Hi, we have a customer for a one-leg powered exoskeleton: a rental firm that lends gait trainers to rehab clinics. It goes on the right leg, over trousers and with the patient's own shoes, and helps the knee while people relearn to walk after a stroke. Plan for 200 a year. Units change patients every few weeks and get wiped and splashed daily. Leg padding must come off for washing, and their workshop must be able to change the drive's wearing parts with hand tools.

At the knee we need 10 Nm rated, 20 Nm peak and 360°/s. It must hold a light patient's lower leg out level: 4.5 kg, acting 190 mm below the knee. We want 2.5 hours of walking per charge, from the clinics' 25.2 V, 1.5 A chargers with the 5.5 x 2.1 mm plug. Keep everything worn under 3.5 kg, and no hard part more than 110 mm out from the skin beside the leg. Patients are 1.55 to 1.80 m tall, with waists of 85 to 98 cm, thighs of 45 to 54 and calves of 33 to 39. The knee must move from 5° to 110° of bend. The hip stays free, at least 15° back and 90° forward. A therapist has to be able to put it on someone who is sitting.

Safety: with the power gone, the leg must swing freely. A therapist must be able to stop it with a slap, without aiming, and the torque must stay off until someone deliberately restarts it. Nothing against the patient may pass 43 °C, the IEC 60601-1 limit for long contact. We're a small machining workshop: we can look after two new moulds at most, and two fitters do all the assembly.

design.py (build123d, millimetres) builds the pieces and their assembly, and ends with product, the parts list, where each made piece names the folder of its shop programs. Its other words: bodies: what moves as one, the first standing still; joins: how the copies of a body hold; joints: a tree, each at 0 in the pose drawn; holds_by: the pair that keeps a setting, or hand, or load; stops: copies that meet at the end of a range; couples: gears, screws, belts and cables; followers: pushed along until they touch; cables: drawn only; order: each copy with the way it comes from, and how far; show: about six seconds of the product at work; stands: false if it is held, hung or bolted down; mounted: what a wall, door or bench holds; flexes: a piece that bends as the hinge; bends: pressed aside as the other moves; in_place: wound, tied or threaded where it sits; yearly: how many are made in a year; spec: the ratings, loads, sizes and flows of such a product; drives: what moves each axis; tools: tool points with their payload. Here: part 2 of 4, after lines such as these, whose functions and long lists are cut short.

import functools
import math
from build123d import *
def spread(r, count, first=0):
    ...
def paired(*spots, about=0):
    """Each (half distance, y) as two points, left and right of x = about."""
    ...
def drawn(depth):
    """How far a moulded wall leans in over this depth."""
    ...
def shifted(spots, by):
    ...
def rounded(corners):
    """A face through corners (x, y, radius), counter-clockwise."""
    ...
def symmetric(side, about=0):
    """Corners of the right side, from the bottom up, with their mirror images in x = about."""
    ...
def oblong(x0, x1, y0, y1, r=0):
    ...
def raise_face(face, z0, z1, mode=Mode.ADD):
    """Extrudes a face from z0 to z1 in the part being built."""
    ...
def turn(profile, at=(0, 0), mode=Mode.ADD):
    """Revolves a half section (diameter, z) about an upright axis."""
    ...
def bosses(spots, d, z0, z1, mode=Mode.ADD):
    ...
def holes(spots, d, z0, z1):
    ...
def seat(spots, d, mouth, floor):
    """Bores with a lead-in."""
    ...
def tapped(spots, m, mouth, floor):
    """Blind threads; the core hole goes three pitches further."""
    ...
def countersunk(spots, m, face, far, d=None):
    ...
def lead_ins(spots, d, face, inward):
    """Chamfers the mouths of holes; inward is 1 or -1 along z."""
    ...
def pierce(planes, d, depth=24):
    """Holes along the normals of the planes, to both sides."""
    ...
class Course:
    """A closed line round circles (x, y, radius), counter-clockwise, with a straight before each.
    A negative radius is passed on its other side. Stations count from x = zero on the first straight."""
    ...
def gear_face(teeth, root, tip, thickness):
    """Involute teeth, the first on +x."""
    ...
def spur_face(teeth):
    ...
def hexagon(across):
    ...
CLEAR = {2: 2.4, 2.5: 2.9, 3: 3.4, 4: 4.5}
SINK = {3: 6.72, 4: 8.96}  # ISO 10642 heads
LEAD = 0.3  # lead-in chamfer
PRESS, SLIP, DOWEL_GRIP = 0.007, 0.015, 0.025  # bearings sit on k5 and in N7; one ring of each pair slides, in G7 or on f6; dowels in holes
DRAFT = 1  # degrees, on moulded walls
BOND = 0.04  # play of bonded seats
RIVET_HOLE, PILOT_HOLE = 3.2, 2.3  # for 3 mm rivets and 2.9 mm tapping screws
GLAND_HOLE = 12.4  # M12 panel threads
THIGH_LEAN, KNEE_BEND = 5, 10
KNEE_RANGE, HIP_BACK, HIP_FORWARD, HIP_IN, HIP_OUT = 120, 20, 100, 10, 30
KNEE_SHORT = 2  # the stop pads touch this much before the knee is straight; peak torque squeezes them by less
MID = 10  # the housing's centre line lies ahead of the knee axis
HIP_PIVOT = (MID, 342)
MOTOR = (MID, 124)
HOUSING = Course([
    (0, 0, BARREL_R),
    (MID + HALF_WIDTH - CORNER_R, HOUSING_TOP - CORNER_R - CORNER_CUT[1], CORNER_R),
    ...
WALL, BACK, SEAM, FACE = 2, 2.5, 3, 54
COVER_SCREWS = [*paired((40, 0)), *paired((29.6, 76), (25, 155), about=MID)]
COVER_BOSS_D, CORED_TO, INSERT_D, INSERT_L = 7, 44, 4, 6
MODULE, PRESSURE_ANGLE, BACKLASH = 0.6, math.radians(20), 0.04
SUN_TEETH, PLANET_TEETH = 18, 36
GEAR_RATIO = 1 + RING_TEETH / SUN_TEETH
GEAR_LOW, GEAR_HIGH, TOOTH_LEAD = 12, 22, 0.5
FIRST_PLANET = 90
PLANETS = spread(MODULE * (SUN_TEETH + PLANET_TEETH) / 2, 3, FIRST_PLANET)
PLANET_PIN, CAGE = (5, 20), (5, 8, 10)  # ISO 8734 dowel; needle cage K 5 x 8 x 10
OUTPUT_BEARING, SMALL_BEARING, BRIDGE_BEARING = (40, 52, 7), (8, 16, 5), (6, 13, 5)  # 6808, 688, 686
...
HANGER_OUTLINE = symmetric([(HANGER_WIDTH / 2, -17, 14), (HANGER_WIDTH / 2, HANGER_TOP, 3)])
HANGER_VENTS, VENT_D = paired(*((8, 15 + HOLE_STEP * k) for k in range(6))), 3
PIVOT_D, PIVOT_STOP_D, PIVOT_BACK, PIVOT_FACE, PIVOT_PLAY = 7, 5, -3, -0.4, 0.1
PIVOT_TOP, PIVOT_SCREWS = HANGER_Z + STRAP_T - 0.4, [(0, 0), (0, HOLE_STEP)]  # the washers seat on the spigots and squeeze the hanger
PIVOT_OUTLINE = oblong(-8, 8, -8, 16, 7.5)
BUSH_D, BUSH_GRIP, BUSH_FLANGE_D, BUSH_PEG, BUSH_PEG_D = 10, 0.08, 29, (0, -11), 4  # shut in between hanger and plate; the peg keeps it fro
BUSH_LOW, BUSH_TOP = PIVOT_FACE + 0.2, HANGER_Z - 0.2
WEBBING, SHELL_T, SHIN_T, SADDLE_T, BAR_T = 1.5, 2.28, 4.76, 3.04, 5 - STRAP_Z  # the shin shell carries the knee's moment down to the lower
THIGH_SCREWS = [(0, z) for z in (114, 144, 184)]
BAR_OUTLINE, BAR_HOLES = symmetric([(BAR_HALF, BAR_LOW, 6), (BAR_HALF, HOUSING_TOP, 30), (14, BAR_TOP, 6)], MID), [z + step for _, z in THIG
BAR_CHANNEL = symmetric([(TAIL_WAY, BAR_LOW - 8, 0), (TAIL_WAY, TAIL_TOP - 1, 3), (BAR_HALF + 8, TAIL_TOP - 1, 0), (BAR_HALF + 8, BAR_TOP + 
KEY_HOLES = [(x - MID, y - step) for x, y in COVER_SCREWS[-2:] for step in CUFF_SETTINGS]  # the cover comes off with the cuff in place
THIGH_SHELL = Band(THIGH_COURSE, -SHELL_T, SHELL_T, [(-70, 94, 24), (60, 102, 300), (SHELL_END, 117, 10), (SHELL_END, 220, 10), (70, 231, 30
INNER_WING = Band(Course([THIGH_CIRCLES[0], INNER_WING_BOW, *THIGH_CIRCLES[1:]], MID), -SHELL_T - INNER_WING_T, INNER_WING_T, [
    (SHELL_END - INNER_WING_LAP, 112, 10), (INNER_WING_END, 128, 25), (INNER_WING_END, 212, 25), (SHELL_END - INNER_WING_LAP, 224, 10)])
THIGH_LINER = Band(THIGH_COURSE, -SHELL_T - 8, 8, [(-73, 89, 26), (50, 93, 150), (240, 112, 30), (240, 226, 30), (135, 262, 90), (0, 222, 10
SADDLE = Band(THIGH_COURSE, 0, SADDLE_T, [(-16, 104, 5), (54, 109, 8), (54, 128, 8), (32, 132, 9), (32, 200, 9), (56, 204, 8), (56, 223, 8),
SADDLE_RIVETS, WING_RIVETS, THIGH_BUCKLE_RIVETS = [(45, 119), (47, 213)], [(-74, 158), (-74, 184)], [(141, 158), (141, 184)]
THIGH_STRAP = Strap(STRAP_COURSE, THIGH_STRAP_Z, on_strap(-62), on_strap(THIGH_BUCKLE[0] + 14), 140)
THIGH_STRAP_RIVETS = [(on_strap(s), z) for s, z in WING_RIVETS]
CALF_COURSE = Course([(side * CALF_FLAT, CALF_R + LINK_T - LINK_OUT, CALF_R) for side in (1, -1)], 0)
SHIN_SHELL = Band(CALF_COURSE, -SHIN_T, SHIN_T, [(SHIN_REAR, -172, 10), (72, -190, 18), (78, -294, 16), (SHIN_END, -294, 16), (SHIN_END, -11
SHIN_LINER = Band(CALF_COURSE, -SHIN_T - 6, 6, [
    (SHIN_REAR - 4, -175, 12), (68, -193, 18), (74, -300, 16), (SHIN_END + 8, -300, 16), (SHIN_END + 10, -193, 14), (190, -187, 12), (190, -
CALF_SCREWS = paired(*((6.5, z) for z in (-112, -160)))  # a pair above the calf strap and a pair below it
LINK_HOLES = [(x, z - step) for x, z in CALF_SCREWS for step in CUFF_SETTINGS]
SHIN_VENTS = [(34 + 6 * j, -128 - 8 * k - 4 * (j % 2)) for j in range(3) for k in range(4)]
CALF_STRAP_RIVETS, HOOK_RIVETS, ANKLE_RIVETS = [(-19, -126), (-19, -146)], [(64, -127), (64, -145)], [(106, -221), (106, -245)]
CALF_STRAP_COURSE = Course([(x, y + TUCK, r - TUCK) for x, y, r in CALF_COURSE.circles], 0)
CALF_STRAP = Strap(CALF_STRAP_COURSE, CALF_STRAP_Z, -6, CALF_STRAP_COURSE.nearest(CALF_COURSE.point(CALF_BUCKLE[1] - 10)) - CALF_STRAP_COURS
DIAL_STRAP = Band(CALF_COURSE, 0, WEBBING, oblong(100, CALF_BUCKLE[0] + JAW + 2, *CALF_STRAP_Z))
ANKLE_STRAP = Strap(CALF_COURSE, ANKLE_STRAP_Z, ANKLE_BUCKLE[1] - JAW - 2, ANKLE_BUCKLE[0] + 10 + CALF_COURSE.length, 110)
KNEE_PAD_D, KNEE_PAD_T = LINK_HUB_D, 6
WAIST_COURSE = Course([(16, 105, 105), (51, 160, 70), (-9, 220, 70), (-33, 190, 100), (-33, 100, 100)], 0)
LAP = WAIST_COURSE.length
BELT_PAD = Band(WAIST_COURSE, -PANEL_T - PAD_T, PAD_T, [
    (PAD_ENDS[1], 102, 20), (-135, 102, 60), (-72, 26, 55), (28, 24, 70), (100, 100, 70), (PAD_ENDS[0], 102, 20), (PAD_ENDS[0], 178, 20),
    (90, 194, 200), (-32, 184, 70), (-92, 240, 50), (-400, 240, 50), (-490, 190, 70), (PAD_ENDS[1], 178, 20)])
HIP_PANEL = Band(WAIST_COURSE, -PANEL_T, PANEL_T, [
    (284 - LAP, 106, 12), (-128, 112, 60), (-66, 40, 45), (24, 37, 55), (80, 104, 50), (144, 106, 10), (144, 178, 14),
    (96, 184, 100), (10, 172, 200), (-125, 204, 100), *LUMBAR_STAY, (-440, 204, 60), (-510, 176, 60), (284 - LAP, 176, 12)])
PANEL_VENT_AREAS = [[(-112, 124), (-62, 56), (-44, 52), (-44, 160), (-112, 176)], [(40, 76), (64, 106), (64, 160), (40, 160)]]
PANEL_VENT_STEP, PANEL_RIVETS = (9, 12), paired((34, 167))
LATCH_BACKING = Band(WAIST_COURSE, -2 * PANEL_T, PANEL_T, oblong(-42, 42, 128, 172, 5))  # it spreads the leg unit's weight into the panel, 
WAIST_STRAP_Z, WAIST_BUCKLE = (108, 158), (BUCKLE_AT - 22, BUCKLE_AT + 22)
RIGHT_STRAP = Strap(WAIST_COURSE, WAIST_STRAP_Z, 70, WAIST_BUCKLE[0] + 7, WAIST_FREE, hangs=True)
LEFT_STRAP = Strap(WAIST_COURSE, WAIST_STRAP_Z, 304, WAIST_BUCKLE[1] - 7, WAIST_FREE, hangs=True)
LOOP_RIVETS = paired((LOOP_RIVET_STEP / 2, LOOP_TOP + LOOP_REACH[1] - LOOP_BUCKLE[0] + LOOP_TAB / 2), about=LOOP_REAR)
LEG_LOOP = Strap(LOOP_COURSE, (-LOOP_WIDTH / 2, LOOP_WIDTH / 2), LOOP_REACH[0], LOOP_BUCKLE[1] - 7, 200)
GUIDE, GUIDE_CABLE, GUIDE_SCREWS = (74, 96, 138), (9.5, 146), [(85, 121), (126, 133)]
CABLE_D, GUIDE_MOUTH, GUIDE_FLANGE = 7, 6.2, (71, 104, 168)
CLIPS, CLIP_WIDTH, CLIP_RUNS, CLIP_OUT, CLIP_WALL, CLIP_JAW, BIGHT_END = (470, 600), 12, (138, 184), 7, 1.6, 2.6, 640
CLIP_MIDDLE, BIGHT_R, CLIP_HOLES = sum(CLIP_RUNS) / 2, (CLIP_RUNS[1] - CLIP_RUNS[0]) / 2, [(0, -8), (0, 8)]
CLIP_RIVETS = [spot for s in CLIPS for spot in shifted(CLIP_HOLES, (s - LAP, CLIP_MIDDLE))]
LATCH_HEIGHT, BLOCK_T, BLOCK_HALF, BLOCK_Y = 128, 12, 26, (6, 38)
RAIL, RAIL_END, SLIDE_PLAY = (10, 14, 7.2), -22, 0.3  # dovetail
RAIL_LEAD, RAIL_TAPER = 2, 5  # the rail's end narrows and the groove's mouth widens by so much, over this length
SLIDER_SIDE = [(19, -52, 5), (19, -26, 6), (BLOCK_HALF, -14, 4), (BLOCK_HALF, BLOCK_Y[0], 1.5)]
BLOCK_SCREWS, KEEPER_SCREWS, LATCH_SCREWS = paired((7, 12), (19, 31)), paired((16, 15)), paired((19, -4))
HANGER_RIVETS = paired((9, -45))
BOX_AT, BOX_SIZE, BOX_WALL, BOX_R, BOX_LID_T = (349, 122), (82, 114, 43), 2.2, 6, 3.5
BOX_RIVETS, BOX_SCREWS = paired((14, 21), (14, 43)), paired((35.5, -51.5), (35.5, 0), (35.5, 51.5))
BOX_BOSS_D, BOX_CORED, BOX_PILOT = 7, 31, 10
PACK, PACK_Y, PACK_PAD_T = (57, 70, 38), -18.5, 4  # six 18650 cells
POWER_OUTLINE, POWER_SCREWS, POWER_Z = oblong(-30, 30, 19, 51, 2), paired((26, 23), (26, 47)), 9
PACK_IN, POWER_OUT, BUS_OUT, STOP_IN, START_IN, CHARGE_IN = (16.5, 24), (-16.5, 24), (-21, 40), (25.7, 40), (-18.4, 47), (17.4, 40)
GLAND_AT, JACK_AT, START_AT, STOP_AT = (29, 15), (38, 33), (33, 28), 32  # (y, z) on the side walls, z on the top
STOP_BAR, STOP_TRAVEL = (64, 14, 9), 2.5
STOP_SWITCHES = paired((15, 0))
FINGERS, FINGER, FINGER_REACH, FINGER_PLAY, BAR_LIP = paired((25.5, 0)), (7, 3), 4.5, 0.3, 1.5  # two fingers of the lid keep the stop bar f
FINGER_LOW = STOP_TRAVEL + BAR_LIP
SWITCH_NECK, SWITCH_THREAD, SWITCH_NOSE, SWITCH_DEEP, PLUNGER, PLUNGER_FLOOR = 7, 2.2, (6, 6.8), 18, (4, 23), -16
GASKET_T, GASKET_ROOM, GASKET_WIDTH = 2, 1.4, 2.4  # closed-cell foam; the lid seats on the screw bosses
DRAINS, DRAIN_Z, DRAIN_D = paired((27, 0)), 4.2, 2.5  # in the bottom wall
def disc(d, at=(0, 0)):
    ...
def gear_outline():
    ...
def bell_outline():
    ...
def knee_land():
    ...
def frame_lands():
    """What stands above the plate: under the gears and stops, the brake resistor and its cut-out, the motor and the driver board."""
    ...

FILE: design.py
def make_main_frame():
    lands, gear_seat = frame_lands(), knee_land()
    with BuildPart() as frame:
        raise_face(HOUSING.face(-FRAME_IN), 0, PLATE)
        for land in lands:
            raise_face(land, PLATE, LAND)
        raise_face(gear_seat, LAND, GEAR_SEAT)
        bosses(DRIVER_SCREWS, DRIVER_BOSS_D, LAND, DRIVER_Z)
        turn([(SPIGOT_ID, LAND), (STATOR_D - BOND, LAND), (STATOR_D - BOND, SPIGOT_TOP), (SPIGOT_ID, SPIGOT_TOP)], MOTOR)
        # bearing seats and the ring gear's pilot
        holes([(0, 0)], LIP_D, 0, GEAR_SEAT)
        seat([(0, 0)], OUTPUT_SEAT, GEAR_SEAT - PILOT_DEPTH, INNER_BEARING_Z)
        seat([(0, 0)], GEAR_PILOT_D, GEAR_SEAT, GEAR_SEAT - PILOT_DEPTH)
        seat([MOTOR], SMALL_SLIDE, LAND, REAR_FLOOR)
        holes(POSTS, POST_D + BOND, PLATE - POST_SUNK, PLATE)
        holes([*GEAR_SCREWS, *shifted(BELL_SCREWS, MOTOR), BRAKE_SCREW, CUT_OUT_SCREW], 3, 0, GEAR_SEAT)
        holes(BAR_SCREWS, 4, 0, LAND)
        holes(DRIVER_SCREWS, 2.5, 0, DRIVER_Z)
        seat(STOPS, STOP_PIN[0] - DOWEL_GRIP, 0, STOP_FLOOR)
        holes(STOPS, KNOCK_OUT_D, STOP_FLOOR, GEAR_SEAT)
        holes(COVER_SCREWS, CLEAR[3], 0, PLATE)
        countersunk(POSTS, 3, 0, PLATE)
    return frame.part


RING_GEAR_BORE = 2 * RING_SPACE[1]


def make_ring_gear():
    with BuildPart() as ring:
        bosses([(0, 0)], GEAR_PILOT_D - BOND, GEAR_LOW, GEAR_HIGH)
        chamfer(ring.edges().filter_by(GeomType.CIRCLE), LEAD)
        raise_face(gear_outline(), GEAR_SEAT, LID_SEAT)
        raise_face(gear_face(*RING_SPACE), GEAR_LOW, GEAR_HIGH, Mode.SUBTRACT)
        holes(GEAR_SCREWS, CLEAR[3], GEAR_SEAT, LID_SEAT)
    return ring.part


def make_gear_lid():
    with BuildPart() as lid:
        raise_face(gear_outline(), LID_SEAT, LID_FLANGE)
        bosses([(0, 0)], LID_BOSS_D, LID_FLANGE, LID_TOP)
        seat([(0, 0)], GEAR_PILOT_D, LID_SEAT, LID_SEAT + PILOT_DEPTH)
        seat([(0, 0)], OUTPUT_SLIDE, LID_SEAT + PILOT_DEPTH, LID_FLOOR)
        holes([(0, 0)], LIP_D, LID_SEAT, LID_TOP)
        holes(GEAR_SCREWS, CLEAR[3], LID_SEAT, LID_FLANGE)
    return lid.part


CARRIER_SHOULDER = INNER_BEARING_Z + OUTPUT_BEARING[2]
CARRIER_PROFILE = [(0, LINK_OUT - FLANGE_PILOT_L), (FLANGE_PILOT_D - BOND - 2 * LEAD, LINK_OUT - FLANGE_PILOT_L), (FLANGE_PILOT_D - BOND, LINK_OUT - FLANGE_PILOT_L + LEAD), (FLANGE_PILOT_D - BOND, LINK_OUT),
                   (JOURNAL_D - 1, LINK_OUT), (JOURNAL_D, LINK_OUT + 0.5), (JOURNAL_D, CARRIER_SHOULDER), (CARRIER_D, CARRIER_SHOULDER), (CARRIER_D, CARRIER_FACE), (0, CARRIER_FACE)]


def make_carrier():
    with BuildPart() as carrier:
        turn(CARRIER_PROFILE)
        bosses(CARRIER_POSTS, CARRIER_POST_D, CARRIER_FACE, CAP_FACE)
        seat(PLANETS, PLANET_PIN[0] - DOWEL_GRIP, CARRIER_FACE, PIN_FLOOR)
        seat([(0, 0)], ROD[0] - ROD_GRIP, CARRIER_FACE, ROD_FLOOR)
        tapped(CARRIER_CAP_SCREWS, 3, CAP_FACE, CAP_FACE - POST_THREAD)
        tapped(FLANGE_SCREWS, 4, LINK_OUT, LINK_OUT + FLANGE_THREAD)
    return carrier.part


SUN_BEARING_TOP = SUN_BEARING_Z + SMALL_BEARING[2]
CARRIER_CAP_OUTSIDE = [(CARRIER_D, CAP_FACE), (CARRIER_D, OUTER_BEARING_Z), (JOURNAL_D, OUTER_BEARING_Z), (JOURNAL_D, CARRIER_TOP - 0.5), (JOURNAL_D - 1, CARRIER_TOP)]
CARRIER_CAP_INSIDE = [(SMALL_SEAT + 2 * LEAD, CAP_FACE), (SMALL_SEAT, CAP_FACE + LEAD), (SMALL_SEAT, SUN_BEARING_TOP), (CAP_LIP_D, SUN_BEARING_TOP), (CAP_LIP_D, CARRIER_TOP)]


def make_carrier_cap():
    with BuildPart() as cap:
        turn(CARRIER_CAP_OUTSIDE + CARRIER_CAP_INSIDE[::-1])
        seat(PLANETS, PLANET_PIN[0] + 0.02, CAP_FACE, CARRIER_TOP)
        holes(CARRIER_CAP_SCREWS, CLEAR[3], CAP_FACE, CARRIER_TOP)
        holes(CARRIER_CAP_SCREWS, CAP_SCREW_BORE, CAP_SCREW_SEAT, CARRIER_TOP)
    return cap.part


SUN_TOP = BRIDGE_BEARING_Z + BRIDGE_BEARING[2]
LARGE_LOW, LARGE_TOP = SUN_BEARING_TOP + 0.5, BRIDGE_BEARING_Z - LARGE_FLOAT


def sun_profile(stock=0.0):
    """From the gear's upper face to the outer end; stock is left on both journals for grinding."""
    main, end = SMALL_BEARING[0] + PRESS + stock, BRIDGE_BEARING[0] - SLIP + stock
    return [(SUN_COLLAR_D, GEAR_HIGH), (SUN_COLLAR_D, SUN_BEARING_Z), (main, SUN_BEARING_Z), (main, BRIDGE_LOW - 0.6), (main - 1.2, BRIDGE_LOW), (end, BRIDGE_LOW), (end, SUN_TOP - 0.4), (end - 0.8, SUN_TOP)]


def tooth_lead(teeth, face, inward):
    """Chamfers the ends of the teeth, so that they find their mesh."""
    tip = MODULE * (teeth + 2)
    turn([(tip - 2 * TOOTH_LEAD, face), (tip + 2, face), (tip + 2, face + inward * (TOOTH_LEAD + 1))], mode=Mode.SUBTRACT)


def make_sun_shaft():
    with BuildPart() as sun:
        raise_face(spur_face(SUN_TEETH), GEAR_LOW, GEAR_HIGH)
        tooth_lead(SUN_TEETH, GEAR_LOW, 1)
        turn([(0, GEAR_HIGH), *sun_profile(), (0, SUN_TOP)])
        raise_face(disc(2 * HEX).cut(hexagon(HEX - HEX_PLAY)), LARGE_LOW, BRIDGE_LOW, Mode.SUBTRACT)
        holes([(0, 0)], SUN_BORE, GEAR_LOW, SUN_TOP)
    return sun.part


def make_planet():
    with BuildPart() as planet:
        raise_face(spur_face(PLANET_TEETH), GEAR_LOW, GEAR_HIGH)
        holes([(0, 0)], CAGE[1] + 0.02, GEAR_LOW, GEAR_HIGH)
        for face, inward in ((GEAR_LOW, 1), (GEAR_HIGH, -1)):
            tooth_lead(PLANET_TEETH, face, inward)
            lead_ins([(0, 0)], CAGE[1], face, inward)
    return planet.part


CUP_OUTSIDE = [(CUP_D, CUP_LOW), (CUP_D, CUP_TOP - LEAD), (CUP_D - 2 * LEAD, CUP_TOP)]
ROD_TOP, CUP_SCREW = ROD_FLOOR + ROD[1], Plane((0, -CUP_D / 2, CUP_SCREW_Z), (1, 0, 0), (0, -1, 0))


def make_magnet_cup():
    with BuildPart() as cup:
        turn([(0, CUP_LOW), *CUP_OUTSIDE, (0, CUP_TOP)])
        seat([(0, 0)], CUP_BORE, CUP_LOW, ROD_TOP)
        pierce([CUP_SCREW], 2, CUP_D)
        holes([(0, 0)], MAGNET[0] + 0.1, CUP_SEAT, CUP_TOP)
    return cup.part


def make_stop_pad():
    with BuildPart() as pad:
        bosses([(0, 0)], STOP_PAD_D, STOP_LOW, -BACK)
        holes([(0, 0)], STOP_PAD_BORE, STOP_LOW, -BACK)
    return pad.part


def link_outline():
    half = LINK_WIDTH / 2
    with BuildSketch() as plan:
        Circle(LINK_HUB_D / 2)
        add(rounded([(-half, LINK_END, 8), (half, LINK_END, 8), (half, 0, 0), (-half, 0, 0)]))
        fillet([v for v in plan.vertices() if -LINK_HUB_D / 2 < v.Y < -half], LINK_BLEND)
    return plan.sketch


def stop_tracks():
    short = math.degrees(STOP_PLAY / STOP_R)
    with BuildSketch() as tracks:
        for angle in STOP_ANGLES:
            SlotArc(Edge.make_circle(STOP_R, Plane.XY, angle + KNEE_SHORT + short, angle + KNEE_SHORT + KNEE_RANGE - short), STOP_PAD_D + 2 * STOP_PLAY)
    return tracks.sketch


def make_calf_link():  # its disc hides behind the barrel; it shuts the stops in and backs the knee pad
    low, tracks = LINK_OUT - LINK_T, stop_tracks()
    with BuildPart() as link:
        raise_face(link_outline(), low, LINK_OUT)
        levels = link.edges().group_by(Axis.Z)
        chamfer(levels[0] + levels[-1], LEAD)
        seat([(0, 0)], FLANGE_PILOT_D, LINK_OUT, LINK_PILOT_FLOOR)
        raise_face(tracks, LINK_OUT - STOP_TRACK_DEEP, LINK_OUT, Mode.SUBTRACT)
        countersunk(FLANGE_SCREWS, 4, low, LINK_OUT)
        holes(LINK_KEY_HOLES, CLEAR[4], low, LINK_OUT)
        holes(LINK_HOLES, 4, low, LINK_OUT)
    return link.part


# ================================================================== motor and belt stage
def pulley_guard():
    with BuildSketch() as guard:
        SlotArc(Edge.make_circle(GUARD_R, Plane.XY, *GUARD_ARC), GUARD_T)
    return guard.sketch


def make_motor_bell():
    guard = pulley_guard()
    with BuildPart() as bell:
        raise_face(bell_outline(), LAND, BELL_FLANGE)
        bosses([(0, 0)], BELL_D, BELL_FLANGE, BELL_TOP)
        seat([(0, 0)], STATOR_D + BOND, LAND, STACK_HIGH)
        holes([(0, 0)], BELL_ROOM_D, LAND, BELL_CEILING)
        bosses([(0, 0)], BELL_HUB_D, FRONT_BEARING_Z, BELL_CEILING)
        seat([(0, 0)], SMALL_SEAT, FRONT_BEARING_Z, FRONT_BEARING_Z + SMALL_BEARING[2])
        holes([(0, 0)], CAP_LIP_D, FRONT_BEARING_Z, BELL_TOP)
        holes(BELL_VENTS, BELL_VENT_D, BELL_CEILING, BELL_TOP)
        holes([LEAD_HOLE], LEAD_HOLE_D, BELL_CEILING, BELL_TOP)
        holes(BELL_SCREWS, CLEAR[3], LAND, BELL_FLANGE)
        raise_face(guard, BELL_TOP, BRIDGE_LOW)
        bosses([BELL_POST], POST_D, BELL_TOP, BRIDGE_LOW)
        tapped([BELL_POST], 3, BRIDGE_LOW, BRIDGE_LOW - BELL_POST_THREAD)
    return bell.part


SMALL_LOW, SHAFT_SEAT_D, SHAFT_COLLAR_D, REAR_SHOULDER = PULLEY_LOW - SMALL_FLANGE_T, SMALL_BEARING[0] + PRESS, 10.4, REAR_BEARING_Z + SMALL_BEARING[2]
SHAFT_PROFILE = [
    (SHAFT_SEAT_D - 2 * LEAD, REAR_BEARING_Z), (SHAFT_SEAT_D, REAR_BEARING_Z + LEAD), (SHAFT_SEAT_D, REAR_SHOULDER), (SHAFT_COLLAR_D, REAR_SHOULDER), (SHAFT_COLLAR_D, HUB_LOW),
    (ROTOR_BORE + 3, HUB_LOW), (ROTOR_BORE + 3, STACK_LOW), (ROTOR_BORE - BOND, STACK_LOW), (ROTOR_BORE - BOND, HUB_HIGH - 0.5), (ROTOR_BORE - 1, HUB_HIGH),
    (SHAFT_COLLAR_D, HUB_HIGH), (SHAFT_COLLAR_D, FRONT_BEARING_Z), (SHAFT_SEAT_D, FRONT_BEARING_Z), (SHAFT_SEAT_D, SMALL_LOW - LEAD), (SHAFT_SEAT_D - 2 * LEAD, SMALL_LOW),
    (SHAFT_END_D - BOND, SMALL_LOW), (SHAFT_END_D - BOND, MOTOR_MAGNET_Z - 0.3 - LEAD), (SHAFT_END_D - BOND - 2 * LEAD, MOTOR_MAGNET_Z - 0.3)]


def make_rotor_shaft():
    with BuildPart() as shaft:
        turn([(0, REAR_BEARING_Z), *SHAFT_PROFILE, (0, SHAFT_PROFILE[-1][1])])
        raise_face(disc(HUB_CUP_D).cut(disc(SHAFT_COLLAR_D)), HUB_LOW, HUB_HIGH - HUB_WEB, Mode.SUBTRACT)
        raise_face(rounded(oblong(SHAFT_FLAT - BOND / 2, SHAFT_END_D, -SHAFT_END_D, SHAFT_END_D)), SMALL_LOW, SMALL_TOP, Mode.SUBTRACT)
    return shaft.part


def grooves(teeth, pitch_r):
    """The centres of their round floors."""
    return spread(pitch_r - BELT_CORD - GROOVE_DEEP + GROOVE_R, teeth)


def pulley_face(teeth, pitch_r):
    """Grooves with round floors, open flanks and rounded tips, the first on +x."""
    tips = pitch_r - BELT_CORD - TIP_R
    half = math.degrees(math.asin(GROOVE_MOUTH / 2 / tips))
    circles = [[(*spot, r) for spot in spots] for spots, r in ((spread(tips, teeth, -half), TIP_R), (grooves(teeth, pitch_r), -GROOVE_R), (spread(tips, teeth, half), TIP_R))]
    return Course([circle for groove in zip(*circles) for circle in groove]).face()


def make_small_pulley():
    with BuildPart() as pulley:
        raise_face(pulley_face(SMALL_TEETH, SMALL_R), PULLEY_LOW, PULLEY_HIGH)
        bosses([(0, 0)], SMALL_FLANGE_D, SMALL_LOW, PULLEY_LOW)
        bosses([(0, 0)], SMALL_SPIGOT_D - BOND, PULLEY_HIGH, SMALL_TOP)
        raise_face(disc(SHAFT_END_D).cut(rounded(oblong(SHAFT_FLAT, SHAFT_END_D, -SHAFT_END_D, SHAFT_END_D))), SMALL_LOW, SMALL_TOP, Mode.SUBTRACT)
        holes([(0, 0)], MAGNET[0] + 0.1, MOTOR_MAGNET_Z, SMALL_TOP)
        lead_ins([(0, 0)], SHAFT_END_D, SMALL_LOW, 1)
    return pulley.part


def make_belt_flange():
    with BuildPart() as flange:
        bosses([(0, 0)], SMALL_FLANGE_D, PULLEY_HIGH, PULLEY_HIGH + SMALL_FLANGE_T)
        holes([(0, 0)], SMALL_SPIGOT_D, PULLEY_HIGH, SMALL_TOP)
    return flange.part


def make_large_pulley():  # it slides on the hexagon, shut in between the shaft's shoulder and the bridge bearing's inner ring
    with BuildPart() as pulley:
        raise_face(pulley_face(LARGE_TEETH, LARGE_R), PULLEY_LOW, PULLEY_HIGH)
        holes([(0, 0)], LARGE_RIM_ID, PULLEY_LOW, LARGE_WEB)
        bosses([(0, 0)], LARGE_HUB_D, PULLEY_LOW, LARGE_WEB)
        bosses([(0, 0)], LARGE_NOSE_D, LARGE_LOW, LARGE_TOP)
        holes(LARGE_WINDOWS, LARGE_WINDOW_D, LARGE_WEB, PULLEY_HIGH)
        raise_face(hexagon(HEX), LARGE_LOW, LARGE_TOP, Mode.SUBTRACT)
    return pulley.part


POST_LOW, POST_HIGH = PLATE - POST_SUNK, BRIDGE_LOW + POST_SUNK
POST_PROFILE = [(POST_D - 2 * LEAD, POST_LOW), (POST_D, POST_LOW + LEAD), (POST_D, POST_HIGH - LEAD), (POST_D - 2 * LEAD, POST_HIGH)]
STUD_PROFILE = [(SHAFT_SEAT_D - 2 * LEAD, STUD_LOW), (SHAFT_SEAT_D, STUD_LOW + LEAD), (SHAFT_SEAT_D, PULLEY_HIGH), (IDLER_COLLAR_D, PULLEY_HIGH), (IDLER_COLLAR_D, POST_HIGH)]
STUD_THREAD = 7.5


def make_idler_stud():
    with BuildPart() as stud:
        turn([(0, STUD_LOW), *STUD_PROFILE, (0, POST_HIGH)])
        turn([(d, z) for d, z, _ in oblong(CLIP[0], IDLER_COLLAR_D, IDLER_LOW - CLIP_GROOVE, IDLER_LOW)], mode=Mode.SUBTRACT)
        raise_face(rounded(oblong(-IDLER_FLATS, IDLER_FLATS, -IDLER_FLATS / 2, IDLER_FLATS / 2)), STUD_LOW, POST_HIGH, Mode.INTERSECT)
        tapped([(0, 0)], 3, POST_HIGH, POST_HIGH - STUD_THREAD)
    return stud.part


def make_bridge_post():
    with BuildPart() as post:
        turn([(0, POST_LOW), *POST_PROFILE, (0, POST_HIGH)])
        tapped([(0, 0)], 3, POST_LOW, POST_LOW + POST_END_THREAD)
        tapped([(0, 0)], 3, POST_HIGH, POST_HIGH - POST_END_THREAD)
    return post.part


def make_bridge():
    with BuildPart() as bridge:
        raise_face(rounded(BRIDGE_OUTLINE), BRIDGE_LOW, BRIDGE_HIGH)
        bosses([(0, 0)], BRIDGE_BOSS_D, BRIDGE_HIGH, BRIDGE_BOSS_TOP)
        seat([(0, 0)], BRIDGE_SEAT, BRIDGE_LOW, SUN_TOP)
        holes([(0, 0)], BRIDGE_LIP_D, BRIDGE_LOW, BRIDGE_BOSS_TOP)
        for window in BRIDGE_WINDOWS:
            raise_face(rounded(window), BRIDGE_LOW, BRIDGE_HIGH, Mode.SUBTRACT)
        holes(POSTS, POST_D + BOND, BRIDGE_LOW, POST_HIGH)
        holes(BRIDGE_FEET + GUARD_SCREWS, CLEAR[3], BRIDGE_LOW, BRIDGE_HIGH)
        raise_face(rounded(IDLER_WAY), BRIDGE_LOW, POST_HIGH, Mode.SUBTRACT)
        raise_face(rounded(IDLER_SLOT), BRIDGE_LOW, BRIDGE_HIGH, Mode.SUBTRACT)
        holes(SENSOR_SCREWS + KNEE_BOARD_SCREWS, 2, BRIDGE_LOW, BRIDGE_HIGH)
        holes(TIES, TIE_HOLE_D, BRIDGE_LOW, BRIDGE_HIGH)
    return bridge.part

def make_belt_guard():
    """A deck under belt and pulley, a fence along the front run, and a well for the leads that drop through the belt's loop."""
    deck_top, inside = BELL_TOP + DECK_T, Face(rounded(WELL).outer_wire().offset_2d(-DECK_T))
    with BuildPart() as guard:
        raise_face(rounded(DECK), BELL_TOP, deck_top)
        holes([MOTOR], SMALL_FLANGE_D + 2, BELL_TOP, deck_top)
        raise_face(BELT.strip(*FENCE_ENDS, FENCE_GAP, FENCE_GAP + DECK_T), deck_top, FENCE_TOP)
        raise_face(rounded(WELL), deck_top, FENCE_TOP)
        raise_face(inside, BELL_TOP, FENCE_TOP, Mode.SUBTRACT)
        bosses(GUARD_SCREWS, GUARD_BOSS_D, BELL_TOP, BRIDGE_LOW)
        holes(GUARD_SCREWS, PILOT_HOLE, BELL_TOP, BRIDGE_LOW)
        seat(POSTS[1:], POST_D + 0.5, BELL_TOP, deck_top)
    return guard.part


# ================================================================== boards
def board(outline, screws, m, more=()):
    with BuildPart() as plate:
        raise_face(rounded(outline), 0, BOARD_T)
        holes(screws, m + 0.2, 0, BOARD_T)
        for spots, d in more:
            holes(spots, d, 0, BOARD_T)
    return plate.part


def make_driver_board():
    return board(DRIVER_OUTLINE, DRIVER_SCREWS, 2.5, [(shifted([(y, x) for x, y in XT30_PINS], POWER_IN), 1.8), (shifted(VH3_PINS, PHASES), 1.7)])


def make_sensor_board():
    return board(SENSOR_OUTLINE, SENSOR_SCREWS, 2, [(POSTS[1:], SENSOR_HOLE_D)])


def make_knee_board():
    return board(KNEE_BOARD_OUTLINE, KNEE_BOARD_SCREWS, 2)


def make_power_board():
    return board(POWER_OUTLINE, POWER_SCREWS, 2.5, [(shifted(XT30_PINS, PACK_IN) + shifted(XT30_PINS, POWER_OUT), 1.8)])


def make_heat_pad():
    with BuildPart() as pad:
        raise_face(rounded(HEAT_PAD), LAND, LAND + HEAT_PAD_T)
    return pad.part


# ================================================================== hanging strap and hip pivot
def lattice():
    """Diamond holes, row by row, that shrink toward the hip."""
    side = STRAP_SIDE[2:]
    for row in range(LATTICE_ROWS):
        y = LATTICE_FROM + row * LATTICE_STEP[1]
        size = LATTICE_HOLE[0] + (LATTICE_HOLE[1] - LATTICE_HOLE[0]) * row / (LATTICE_ROWS - 1)
        (x0, y0, _), (x1, y1, _) = next((a, b) for a, b in zip(side, side[1:]) if y <= b[1])
        room = x0 + (x1 - x0) * (y - y0) / (y1 - y0) - LATTICE_RIM - size / 2
        for x in (LATTICE_STEP[0] * (k + row % 2 / 2) for k in range(-2, 3)):
            if abs(x) <= room:
                yield rounded([(x, y - 0.7 * size, 0.6), (x + size / 2, y, 0.6), (x, y + 0.7 * size, 0.6), (x - size / 2, y, 0.6)])


def stop_slot(play):
    """The stop boss runs in this slot, from full extension to full flexion."""
    short = math.degrees(play / 2 / HOLE_STEP)
    with BuildSketch() as slot:
        SlotArc(Edge.make_circle(HOLE_STEP, Plane.XY, 90 - HIP_FORWARD + short, 90 + HIP_BACK - short), PIVOT_STOP_D + 0.3)
    return slot.sketch


def make_hanging_strap():
    with BuildPart() as strap:
        with BuildSketch():
            add(rounded(symmetric(STRAP_SIDE)))
            add(list(lattice()), mode=Mode.SUBTRACT)
            with Locations(*(spot for step in STRAP_SETTINGS for spot in shifted(STRAP_SCREWS, (-MID, -step)))):
                Circle(CLEAR[3] / 2, mode=Mode.SUBTRACT)
            with Locations((0, HIP_PIVOT[1])):
                add([disc(BUSH_D), disc(BUSH_PEG_D, BUSH_PEG), *stop_slot(-1).faces()], mode=Mode.SUBTRACT)
        extrude(amount=STRAP_T)
    return strap.part


def make_hanger():
    with BuildPart() as hanger:
        raise_face(rounded(HANGER_OUTLINE), 0, STRAP_T)
        holes([(0, HOLE_STEP * k) for k in range(HANGER_HOLES)], PIVOT_STOP_D, 0, STRAP_T)  # they set the latch 78 to 128 above the pivot
        holes(HANGER_VENTS, VENT_D, 0, STRAP_T)
        holes(shifted(HANGER_RIVETS, (0, LATCH_HEIGHT)), RIVET_HOLE, 0, STRAP_T)
    return hanger.part


def make_pivot_plate():
    with BuildPart() as plate:
        raise_face(rounded(PIVOT_OUTLINE), PIVOT_BACK, PIVOT_FACE)
        bosses([(0, 0)], PIVOT_D, PIVOT_FACE, HANGER_Z)
        bosses(PIVOT_SCREWS, PIVOT_STOP_D, PIVOT_FACE, PIVOT_TOP)
        holes(PIVOT_SCREWS, 3, PIVOT_BACK, PIVOT_TOP)
    return plate.part


def make_pivot_bush():
    with BuildPart() as bush:
        bosses([(0, 0)], BUSH_FLANGE_D, STRAP_T, BUSH_TOP)
        bosses([(0, 0)], BUSH_D + BUSH_GRIP, BUSH_LOW, STRAP_T)
        bosses([BUSH_PEG], BUSH_PEG_D, BUSH_LOW, STRAP_T)
        holes([(0, 0)], PIVOT_D + PIVOT_PLAY, BUSH_LOW, BUSH_TOP)
        raise_face(stop_slot(0.3), STRAP_T, BUSH_TOP, Mode.SUBTRACT)
    return bush.part


def dovetail(*sections):
    """A rail or its groove, through sections (y, play)."""
    neck, head, high = RAIL
    return Solid.make_loft([Wire.make_polygon([(-neck - play, y, 0), (neck + play, y, 0), (head + play, y, high + play), (-head - play, y, high + play)]) for y, play in sections], ruled=True)


def make_latch_block():
    with BuildPart() as block:
        raise_face(rounded(oblong(-BLOCK_HALF, BLOCK_HALF, *BLOCK_Y, 3)), 0, BLOCK_T)
        chamfer(block.edges().group_by(Axis.Z)[-1], 1)
        add(dovetail((RAIL_END, -RAIL_LEAD), (RAIL_END + RAIL_TAPER, 0), (BLOCK_Y[0], 0)))
        holes(BLOCK_SCREWS, PILOT_HOLE, 0, BLOCK_T - 2)
        holes(KEEPER_SCREWS, PILOT_HOLE, 2, BLOCK_T)
    return block.part


def make_latch_slider():
    with BuildPart() as slider:
        raise_face(rounded(symmetric(SLIDER_SIDE)), SLIDE_PLAY, BLOCK_T)
        chamfer(slider.edges().group_by(Axis.Z)[-1], 1)
        add(dovetail((SLIDER_SIDE[0][1], SLIDE_PLAY), (BLOCK_Y[0] - RAIL_TAPER, SLIDE_PLAY), (BLOCK_Y[0], SLIDE_PLAY + RAIL_LEAD)), mode=Mode.SUBTRACT)
        half = HANGER_WIDTH / 2 + SLIDE_PLAY
        raise_face(rounded(oblong(-half, half, SLIDER_SIDE[0][1], HANGER_TOP - LATCH_HEIGHT + SLIDE_PLAY)), 0, HANGER_Z + STRAP_T, Mode.SUBTRACT)
        holes(LATCH_SCREWS, PILOT_HOLE, 2, BLOCK_T)
        holes(HANGER_RIVETS, RIVET_HOLE, 0, BLOCK_T)
    return slider.part


# ================================================================== cuffs and belt
def formed(band, *hole_sets):
    """A band with its holes, each set as (stations and heights, diameter)."""
    with BuildPart() as piece:
        add(band.solid())
        for spots, d in hole_sets:
            pierce(band.planes(spots), d, band.thickness + 4)
    return piece.part


def panel_vents():
    def inside(x, y, area):
        return all((b[0] - a[0]) * (y - a[1]) >= (b[1] - a[1]) * (x - a[0]) for a, b in zip(area, area[1:] + area))

    grid = [(j * PANEL_VENT_STEP[0], (k + j % 2 / 2) * PANEL_VENT_STEP[1]) for j in range(-13, 9) for k in range(16)]
    return [spot for spot in grid if any(inside(*spot, area) for area in PANEL_VENT_AREAS)]


BLOCK_SPOTS, BOX_SPOTS = shifted(BLOCK_SCREWS, (0, LATCH_HEIGHT)), shifted(BOX_RIVETS, (BOX_AT[0] - LAP, BOX_AT[1]))
THIGH_SHELL_HOLES = [(THIGH_SCREWS + KEY_HOLES, CLEAR[4]), (SADDLE_RIVETS + WING_RIVETS + THIGH_BUCKLE_RIVETS, RIVET_HOLE)]
SADDLE_HOLES = [(THIGH_SCREWS + KEY_HOLES[2:], CLEAR[4]), (SADDLE_RIVETS, RIVET_HOLE)]
SHIN_SHELL_HOLES = [(CALF_SCREWS, CLEAR[4]), (CALF_STRAP_RIVETS + HOOK_RIVETS + ANKLE_RIVETS, RIVET_HOLE), (SHIN_VENTS, VENT_D)]
HIP_PANEL_HOLES = [(panel_vents(), VENT_D), (PANEL_RIVETS + BOX_SPOTS + BLOCK_SPOTS + GUIDE_SCREWS + LOOP_RIVETS + CLIP_RIVETS, RIVET_HOLE)]
LATCH_BACKING_HOLES, BELT_PAD_HOLES = [(PANEL_RIVETS + BLOCK_SPOTS, RIVET_HOLE)], [(BLOCK_SPOTS, 8)]  # the screws' heads lie sunk in the pad
THIGH_STRAP_HOLES, ANKLE_STRAP_HOLES = [(THIGH_STRAP_RIVETS, RIVET_HOLE)], [(ANKLE_RIVETS, RIVET_HOLE)]
INNER_WING_HOLES = [(THIGH_BUCKLE_RIVETS, RIVET_HOLE)]
CALF_STRAP_HOLES = [([(CALF_STRAP_COURSE.nearest(CALF_COURSE.point(s)) - CALF_STRAP_COURSE.length, z) for s, z in CALF_STRAP_RIVETS], RIVET_HOLE)]
RIGHT_STRAP_HOLES = [(GUIDE_SCREWS, RIVET_HOLE)]


def make_thigh_bar():
    with BuildPart() as bar:
        raise_face(rounded(BAR_OUTLINE), -BAR_T, 0)
        chamfer(bar.edges().group_by(Axis.Z)[0], LEAD)
        raise_face(rounded(BAR_CHANNEL), STRAP_Z, 0, Mode.SUBTRACT)
        countersunk(BAR_SCREWS, 4, -BAR_T, 0)
        holes(STRAP_SCREWS, 3, -BAR_T, STRAP_Z)
        holes([(MID, y) for y in BAR_HOLES], 4, -BAR_T, STRAP_Z)
    return bar.part


def make_saddle():
    return formed(SADDLE, *SADDLE_HOLES)


def make_thigh_shell():  # it takes the knee's torque to the front of the thigh and spreads the drive's heat, so it is metal under its paint
    return formed(THIGH_SHELL, *THIGH_SHELL_HOLES)


def make_inner_wing():  # it beds into the liner
    return formed(INNER_WING, *INNER_WING_HOLES)


def make_thigh_liner():
    return formed(THIGH_LINER)


def make_thigh_strap():
    return formed(THIGH_STRAP, *THIGH_STRAP_HOLES)


def make_shin_shell():  # it twists the knee's torque from the shin round to the link, so it is metal under its paint
    return formed(SHIN_SHELL, *SHIN_SHELL_HOLES)


def make_shin_liner():
    return formed(SHIN_LINER)


def make_calf_strap():
    return formed(CALF_STRAP, *CALF_STRAP_HOLES)


def make_dial_strap():
    return formed(DIAL_STRAP)


def make_ankle_strap():
    return formed(ANKLE_STRAP, *ANKLE_STRAP_HOLES)


def make_knee_pad():
    with BuildPart() as pad:
        Cylinder(KNEE_PAD_D / 2, KNEE_PAD_T, align=(Align.CENTER, Align.CENTER, Align.MIN))
    return pad.part


def make_belt_pad():
    return formed(BELT_PAD, *BELT_PAD_HOLES)


def make_hip_panel():  # it runs on round the back as the belt's stiffener
    return formed(HIP_PANEL, *HIP_PANEL_HOLES)


def make_latch_backing():
    return formed(LATCH_BACKING, *LATCH_BACKING_HOLES)


def make_right_strap():
    return formed(RIGHT_STRAP, *RIGHT_STRAP_HOLES)


def make_left_strap():
    return formed(LEFT_STRAP)


def make_leg_loop():
    return formed(LEG_LOOP)


def lay(course, stations, outs, heights, mode=Mode.ADD):
    """A curved block that follows a course."""
    raise_face(course.strip(*stations, *outs), *heights, mode)


def make_cable_guide():
    (start, step, end), (out, height), (low, high) = GUIDE, GUIDE_CABLE, WAIST_STRAP_Z
    x, y, r = WAIST_COURSE.circles[0]
    with BuildPart() as guide:
        lay(WAIST_COURSE, (start, step), (WEBBING, 19), (low + 2, high))
        chamfer(guide.faces().sort_by_distance((x, y, height))[-1].edges(), 2.5)
        lay(WAIST_COURSE, (step, end), (WEBBING, 15.5), (low + 20, high - 2))
        lay(WAIST_COURSE, (step + 6, end - 8), (15.5, 17.5), (low + 21, low + 27))
        lay(WAIST_COURSE, GUIDE_FLANGE[:2], (WEBBING, 4.5), (low + 24, GUIDE_FLANGE[2]))
        with Locations((x, y, height)):
            Torus(r + out, CABLE_D / 2 + 0.4, mode=Mode.SUBTRACT)
        lay(WAIST_COURSE, (start - 1, end + 1), (out, 20), (height - GUIDE_MOUTH / 2, height + GUIDE_MOUTH / 2), Mode.SUBTRACT)  # the cable snaps out, and the belt opens
        pierce([WAIST_COURSE.plane(s, z, WEBBING) for s, z in GUIDE_SCREWS], PILOT_HOLE, 16)
    return guide.part


def make_cable_clip():
    outer = CABLE_D / 2 + CLIP_WALL
    with BuildPart() as clip:
        with BuildSketch(Plane.YZ):
            Rectangle(2 * BIGHT_R, BOX_WALL, align=(Align.CENTER, Align.MIN))
            with Locations(*paired((BIGHT_R, CLIP_OUT))):
                Circle(outer)
                Rectangle(outer, CLIP_OUT, align=(Align.CENTER, Align.MAX))
                Circle(CABLE_D / 2, mode=Mode.SUBTRACT)
                Trapezoid(GUIDE_MOUTH + 2, outer, 76, rotation=180, align=(Align.CENTER, Align.MAX), mode=Mode.SUBTRACT)  # the mouth flares as a lead-in
        extrude(amount=CLIP_WIDTH / 2, both=True)
        split(bisect_by=Plane.XY.offset(CLIP_OUT + CLIP_JAW), keep=Keep.BOTTOM)
        holes(CLIP_HOLES, RIVET_HOLE, 0, BOX_WALL)
    return clip.part


# ================================================================== waist box
BOX_HALF, BOX_TOP, BOX_DEEP = BOX_SIZE[0] / 2, BOX_SIZE[1] / 2, BOX_SIZE[2]
START = Plane(Pos(drawn(BOX_DEEP - START_AT[1]) - BOX_HALF, *START_AT) * Rot(0, -90 - DRAFT, 0))
JACK, GLAND = (Plane(Pos(BOX_HALF - drawn(BOX_DEEP - z), y, z) * Rot(0, 90 + DRAFT, 0)) for y, z in (JACK_AT, GLAND_AT))
STOP = Plane(Pos(0, BOX_TOP - drawn(BOX_DEEP - STOP_AT), STOP_AT) * Rot(-90 - DRAFT, 0, 0))
BOTTOM = Plane(Pos(0, drawn(BOX_DEEP - DRAIN_Z) - BOX_TOP, DRAIN_Z) * Rot(90 + DRAFT, 0, 0))
BOX_SIDE_HOLES = [(GLAND, GLAND_HOLE), (START, GLAND_HOLE), (JACK, 8.3),
                  *((wall.shift_origin(wall.from_local_coords(at)), d) for wall, spots, d in ((STOP, STOP_SWITCHES, SWITCH_NECK + 0.3), (BOTTOM, DRAINS, DRAIN_D)) for at in spots)]


def box_outline(inset):
    return rounded(oblong(inset - BOX_HALF, BOX_HALF - inset, inset - BOX_TOP, BOX_TOP - inset, BOX_R - inset))


def box_body(inset):
    with BuildPart() as body:
        loft([box_outline(inset + drawn(BOX_DEEP - z)).moved(Pos(0, 0, z)) for z in (inset, BOX_DEEP)], ruled=True)
    return body.part


def rib(x0, x1, y0, y1, top):
    """It rises from the box's floor."""
    foot = drawn(top - BOX_WALL) * 0.6
    return Solid.make_loft([rounded(oblong(x0 - more, x1 + more, y0 - more, y1 + more)).moved(Pos(0, 0, z)).outer_wire() for z, more in ((BOX_WALL, foot), (top, 0))], ruled=True)


def box_skin():
    """The outside, cored out under the lid's screws."""
    body = box_body(0)
    with BuildPart() as skin:
        add(body)
        fillet(skin.edges().group_by(Axis.Z)[0], 1)
        for at in BOX_SCREWS:
            turn([(0, 0), (5.2, 0), (5.2 - 1.2 * drawn(BOX_CORED), BOX_CORED), (0, BOX_CORED)], at, Mode.SUBTRACT)
    return skin.part


def box_room():
    """All that the core keeps free."""
    inside = box_body(BOX_WALL)
    with BuildPart() as room:
        add(inside)
        fillet(room.edges().group_by(Axis.Z)[0], 0.8)
        for x, y in BOX_SCREWS:
            toward = math.degrees(math.atan2(math.copysign(1, y), math.copysign(1, x))) - 45 if y else 180 * (x < 0)
            sections = [rounded(oblong(-r, 9, -r, 9 if y else r, r - 0.1)).moved(Pos(x, y, z) * Rot(0, 0, toward)).outer_wire()
                        for z, r in ((BOX_WALL, BOX_BOSS_D / 2 + drawn(BOX_DEEP)), (BOX_DEEP, BOX_BOSS_D / 2))]
            add(Solid.make_loft(sections, ruled=True), mode=Mode.SUBTRACT)
        for at in POWER_SCREWS:
            turn([(0, BOX_WALL), (5.3, BOX_WALL), (5, POWER_Z), (0, POWER_Z)], at, Mode.SUBTRACT)
        for side in (-1, 1):  # ribs that hold the pack
            for y in (PACK_Y - 18, PACK_Y + 28):
                add(rib(*sorted((side * (PACK[0] / 2 + 0.6), side * BOX_HALF)), y - 0.5, y + 0.5, 24), mode=Mode.SUBTRACT)
        add(rib(-8, 8, PACK_Y + PACK[1] / 2 + 0.4, PACK_Y + PACK[1] / 2 + 1.5, 12), mode=Mode.SUBTRACT)
        floor, taper = BOX_DEEP - BOX_PILOT, 0.6 * drawn(BOX_PILOT)
        for at in BOX_SCREWS:
            turn([(0, floor), (PILOT_HOLE - taper, floor), (PILOT_HOLE + taper, BOX_DEEP), (0, BOX_DEEP)], at)
        bosses(POWER_SCREWS, 1.8, BOX_WALL + 1, POWER_Z)
        bosses(BOX_RIVETS, RIVET_HOLE, 0, BOX_WALL)
    return room.part


def make_waist_box():
    skin, room = box_skin(), box_room()
    with BuildPart() as box:
        add(skin)
        add(room, mode=Mode.SUBTRACT)
        for wall, d in BOX_SIDE_HOLES:
            pierce([wall], d, 3 * BOX_WALL)
    return box.part


def make_box_lid():
    face, (wide, thick) = BOX_DEEP + BOX_LID_T, FINGER
    back, front, top = STOP_AT - face - 1.5, STOP_AT - BOX_DEEP - GASKET_ROOM - 0.3, FINGER_LOW + thick
    hook = rounded([(back, -2, 0.5), (front, -2, 0), (front, FINGER_LOW, 2), (FINGER_REACH, FINGER_LOW, 0.8), (FINGER_REACH, top, 0.8), (back, top, 3)])
    with BuildPart() as lid:
        raise_face(box_outline(0), BOX_DEEP + GASKET_ROOM, face)
        chamfer(lid.edges().group_by(Axis.Z)[-1], 0.8)
        raise_face(box_outline(GASKET_WIDTH + 0.2), BOX_DEEP, BOX_DEEP + GASKET_ROOM)
        for x, y in paired(*((BOX_HALF - BOX_WALL - 1.2, y) for y in (-26, 26))):  # lips that locate and stiffen it
            raise_face(rounded(oblong(x - 0.8, x + 0.8, y - 20, y + 20)), BOX_DEEP - 2, BOX_DEEP)
        for x, _ in FINGERS:
            extrude((Plane.YZ.offset(x) * hook).moved(STOP.location), wide / 2, both=True)
        holes(BOX_SCREWS, CLEAR[3], BOX_DEEP, face)
    return lid.part


def make_lid_gasket():
    with BuildPart() as gasket:
        raise_face(box_outline(0), 0, GASKET_T)
        raise_face(box_outline(GASKET_WIDTH), 0, GASKET_T, Mode.SUBTRACT)
    return gasket.part


def make_pack_pad():
    with BuildPart() as pad:
        raise_face(rounded(oblong(-25, 25, PACK_Y - 30, PACK_Y + 30, 4)), BOX_DEEP - PACK_PAD_T, BOX_DEEP)
    return pad.part


PLUNGER_LOW = STOP_TRAVEL + PLUNGER_FLOOR


def make_stop_bar():
    """It rides loose on two plungers. Hit at one end, it rocks about the lid's far finger and works the near switch; the box takes the slap."""
    long, wide, high = STOP_BAR
    half, recess = FINGER[0] / 2 + FINGER_PLAY, STOP_TRAVEL + SWITCH_THREAD + FINGER_PLAY
    with BuildPart() as bar:
        raise_face(rounded(oblong(-long / 2, long / 2, -wide / 2, wide / 2, 4)), STOP_TRAVEL, STOP_TRAVEL + high)
        fillet(bar.edges().group_by(Axis.Z)[-1], 1.5)
        holes(STOP_SWITCHES, 11, STOP_TRAVEL, recess)
        seat(STOP_SWITCHES, SWITCH_NOSE[0] + 2 * FINGER_PLAY, recess, PLUNGER_LOW + PLUNGER[1])  # the switches' plain noses guide it
        for x, _ in FINGERS:  # pockets in its far side
            raise_face(rounded(oblong(x - half, x + half, -wide, FINGER_REACH + FINGER_PLAY)), FINGER_LOW, FINGER_LOW + FINGER[1] + STOP_TRAVEL + FINGER_PLAY, Mode.SUBTRACT)
    return bar.part


# ================================================================== bought parts
HEADS = {("ISO4762", 2): (3.8, 2, 1.5), ("ISO4762", 2.5): (4.5, 2.5, 2), ("ISO4762", 3): (5.5, 3, 2.5), ("ISO7380", 3): (5.7, 1.65, 2), ("ISO7380", 4): (7.6, 2.2, 2.5),
         ("ISO10642", 3): (SINK[3], 1.86, 2), ("ISO10642", 4): (SINK[4], 2.48, 2.5), ("TAPPING", 2.9): (5.5, 2.4, 2), ("TAPPING", 2.2): (4.2, 1.8, 1.5)}


@functools.cache
def make_screw(kind, d, length):
    across, high, key = HEADS[kind, d]
    head = {"ISO4762": [(d, 0), (across, 0), (across, 0.9 * high), (0.9 * across, high)],
            "ISO7380": [(d, 0), (across, 0), (across, 0.15 * high), (0.82 * across, 0.6 * high), (0.5 * across, high)],
            "TAPPING": [(d, 0), (across, 0), (across, 0.55 * high), (0.65 * across, high)],
            "ISO10642": [(d, -high), (across, 0)]}[kind]
    top = head[-1][1]
    with BuildPart() as screw:
        turn([(0, -length), (0.78 * d, -length), (d, 0.12 * d - length), *head, (0, top)])
        raise_face(hexagon(key), top - 0.55 * high, top, Mode.SUBTRACT)
    return screw.part


@functools.cache
def make_rivet(grip, d=3):
    with BuildPart() as rivet:
        turn([(0, 0.6 * d), (0.9 * d, 0.45 * d), (1.5 * d, 0.2 * d), (1.75 * d, 0), (d, 0), (d, -grip), (1.75 * d, -grip), (1.5 * d, -grip - 0.2 * d), (0.9 * d, -grip - 0.45 * d), (0, -grip - 0.6 * d)])
    return rivet.part


def make_clip(bore, d, thickness, mouth):
    with BuildPart() as clip:
        turn([(bore, 0), (d, 0), (d, thickness), (bore, thickness)])
        raise_face(rounded(oblong(0, d, -mouth / 2, mouth / 2)), 0, thickness, Mode.SUBTRACT)
    return clip.part


@functools.cache
def make_sleeve(bore, d, length):
    """A washer or needle cage."""
    with BuildPart() as sleeve:
        turn([(bore, 0), (d, 0), (d, length), (bore, length)])
    return sleeve.part


def make_wave_washer(bore, d, thickness, waves):
    rise, count = (WAVE_GAP + WAVE_SQUEEZE - thickness) / 2, 8 * waves
    rims = [Edge.make_spline([(x, y, rise * (1 + math.cos(math.tau * waves * k / count)) - WAVE_SQUEEZE / 2) for k, (x, y) in enumerate(spread(across / 2, count))], periodic=True) for across in (bore, d)]
    with BuildPart() as washer:
        add(Solid.extrude(Face.make_surface_from_curves(*rims), (0, 0, thickness)))
    return washer.part


def make_spacer():
    across, stud, high = SPACER
    with BuildPart() as spacer:
        raise_face(hexagon(across), 0, high)
        bosses([(0, 0)], 2, -stud, 0)
        holes([(0, 0)], 2, high - 5, high)
    return spacer.part


def make_set_screw(d, length):
    with BuildPart() as screw:
        turn([(0, -length), (0.75 * d, -length), (d, 0.12 * d - length), (d, 0), (0, 0)])
        raise_face(hexagon(0.45 * d), -0.4 * length, 0, Mode.SUBTRACT)
    return screw.part


def make_lead_tie():
    """Through a hole at x = 0 and round the bridge's edge."""
    band, wide, over = 1, 2.5, BRIDGE_HIGH + 2.2
    with BuildPart() as tie:
        raise_face(rounded(oblong(-band / 2, TIE_SPAN + band, BRIDGE_LOW - band, over + band, band)), -wide / 2, wide / 2)
        raise_face(rounded(oblong(band / 2, TIE_SPAN, BRIDGE_LOW, over)), -wide / 2, wide / 2, Mode.SUBTRACT)
        raise_face(rounded(oblong(TIE_SPAN, TIE_SPAN + 3.5, BRIDGE_LOW, BRIDGE_HIGH + band, 0.5)), -wide + 0.3, wide - 0.3)  # its head
    return tie.part


def make_cut_out():
    (long, wide, high), (reach, top) = CUT_OUT, CUT_OUT_LEGS
    end = long - CUT_OUT_HOLE_IN
    with BuildPart() as cut_out:
        raise_face(rounded(oblong(-wide / 2, wide / 2, -CUT_OUT_HOLE_IN, end, 0.5)), 0, CUT_OUT_TAB)
        raise_face(rounded(oblong(-wide / 2, wide / 2, CUT_OUT_HOLE_IN + 0.5, end, 0.5)), CUT_OUT_TAB, high)
        holes([(0, 0)], CLEAR[3], 0, CUT_OUT_TAB)
        for x in (-LEG_STEP, LEG_STEP):
            raise_face(rounded(oblong(x - 0.4, x + 0.4, end, reach)), 2.3, 2.9)
            raise_face(rounded(oblong(x - 0.4, x + 0.4, reach - 0.3, reach + 0.3)), 2.3, top)
    return cut_out.part


def make_brake_resistor():
    long, wide, high = BRAKE_RESISTOR
    with BuildPart() as resistor:
        raise_face(rounded(oblong(BRAKE_HOLE_IN - long, BRAKE_HOLE_IN, -wide / 2, wide / 2, 0.5)), 0, high)
        holes([(0, 0)], RIVET_HOLE, 0, high)
        for y in (-LEG_STEP, LEG_STEP):  # legs
            raise_face(rounded(oblong(BRAKE_HOLE_IN - long - 4, BRAKE_HOLE_IN - long, y - 0.4, y + 0.4)), 1.5, 2.1)
    return resistor.part


@functools.cache
def make_insert():
    with BuildPart() as insert:
        turn([(3, -INSERT_L), (INSERT_D, -INSERT_L), (INSERT_D, 0), (3, 0)])
    return insert.part


def raceway(bore, d, width, play):
    """Where the balls meet the inner ring, from face to face."""
    land = bore + 0.325 * (d - bore) + play
    return [(land, 0.3), (land, 0.35 * width + play), (land - 0.8, 0.4 * width + play), (land - 0.8, 0.6 * width - play), (land, 0.65 * width - play), (land, width - 0.3)]


@functools.cache
def make_inner_ring(bore, d, width):
    race = raceway(bore, d, width, 0)
    with BuildPart() as ring:
        turn([(bore + 0.6, 0), (race[0][0], 0), *race[1:-1], (race[0][0], width), (bore + 0.6, width), (bore, width - 0.3), (bore, 0.3)])
    return ring.part


@functools.cache
def make_outer_ring(bore, d, width):
    """With the balls and seals, which stand back from the faces."""
    rim = d - 0.3 * (d - bore)
    with BuildPart() as ring:
        turn([(rim, 0.3), (rim, 0), (d - 0.6, 0), (d, 0.3), (d, width - 0.3), (d - 0.6, width), (rim, width), (rim, width - 0.3), *raceway(bore, d, width, 0.1)[::-1]])
    return ring.part

@functools.cache
def make_pin(d, length):
    """A dowel, rod or magnet."""
    edge = min(d / 10, length / 12)
    with BuildPart() as pin:
        turn([(0, 0), (d - 2 * edge, 0), (d, edge), (d, length - edge), (d - 2 * edge, length), (0, length)])
    return pin.part


@functools.cache
def make_block(long, wide, high):
    """A plug in its socket, or a key switch."""
    with BuildPart() as block:
        Box(long, wide, high, align=(Align.CENTER, Align.CENTER, Align.MIN))
        chamfer(block.edges().filter_by(Axis.Z).group_by(Axis.X)[-1], wide / 5)
    return block.part


@functools.cache
def make_nut(bore, across, high):
    with BuildPart() as nut:
        raise_face(hexagon(across), 0, high)
        holes([(0, 0)], bore, 0, high)
    return nut.part


def make_stator():
    inner, outer, over = WINDING
    with BuildPart() as stator:
        turn([(STATOR_BORE, STACK_LOW), (STATOR_D, STACK_LOW), (STATOR_D, STACK_HIGH), (STATOR_BORE, STACK_HIGH)])
        for k in range(12):  # one coil on each tooth
            coil = rounded([(inner / 2 + 0.3, -5, 1), (outer / 2 - 0.7, -6.6, 2), (outer / 2 - 0.7, 6.6, 2), (inner / 2 + 0.3, 5, 1)])
            raise_face(coil.moved(Rot(0, 0, 30 * k)), STACK_LOW - over, STACK_HIGH + over)
    return stator.part


def make_rotor():
    with BuildPart() as rotor:
        turn([(ROTOR_BORE, STACK_LOW), (ROTOR_D, STACK_LOW), (ROTOR_D, STACK_HIGH), (ROTOR_BORE, STACK_HIGH)])
        holes(spread(ROTOR_D / 2, 14), 1.2, STACK_LOW, STACK_HIGH)  # gaps between the magnets
    return rotor.part


SUN_TURN = 180 / SUN_TEETH + GEAR_RATIO * (FIRST_PLANET - KNEE_BEND)


def belt_teeth():
    """Stations of the teeth, in step with the large pulley's grooves."""
    s, _, _, heading, r = BELT.runs[1]
    first = s + r * math.radians((SUN_TURN + 90 - math.degrees(heading)) % (360 / LARGE_TEETH))
    return [first + k * BELT.length / BELT_TEETH for k in range(BELT_TEETH)]


ROTOR_TURN = math.degrees(BELT.at(next(s for s in belt_teeth() if s > BELT.runs[3][0]))[2]) - 90


def make_belt():
    low, lean = (PULLEY_LOW + PULLEY_HIGH - BELT_WIDTH) / 2, math.radians(TOOTH_FLANK)
    apex = BELT_CORD + TOOTH_HIGH - TOOTH_R + TOOTH_R / math.sin(lean)
    tooth = rounded([(-apex * math.tan(lean), 0, 0), (apex * math.tan(lean), 0, 0), (0, apex, TOOTH_R)])
    with BuildPart() as belt:
        with BuildSketch(Plane.XY.offset(low)):
            add(BELT.face(BELT_BACK))
            add(BELT.face(-BELT_CORD), mode=Mode.SUBTRACT)
            add([tooth.moved(Pos(x, y) * Rot(0, 0, math.degrees(heading))) for x, y, heading in map(BELT.at, belt_teeth())])
        extrude(amount=BELT_WIDTH)
    return belt.part
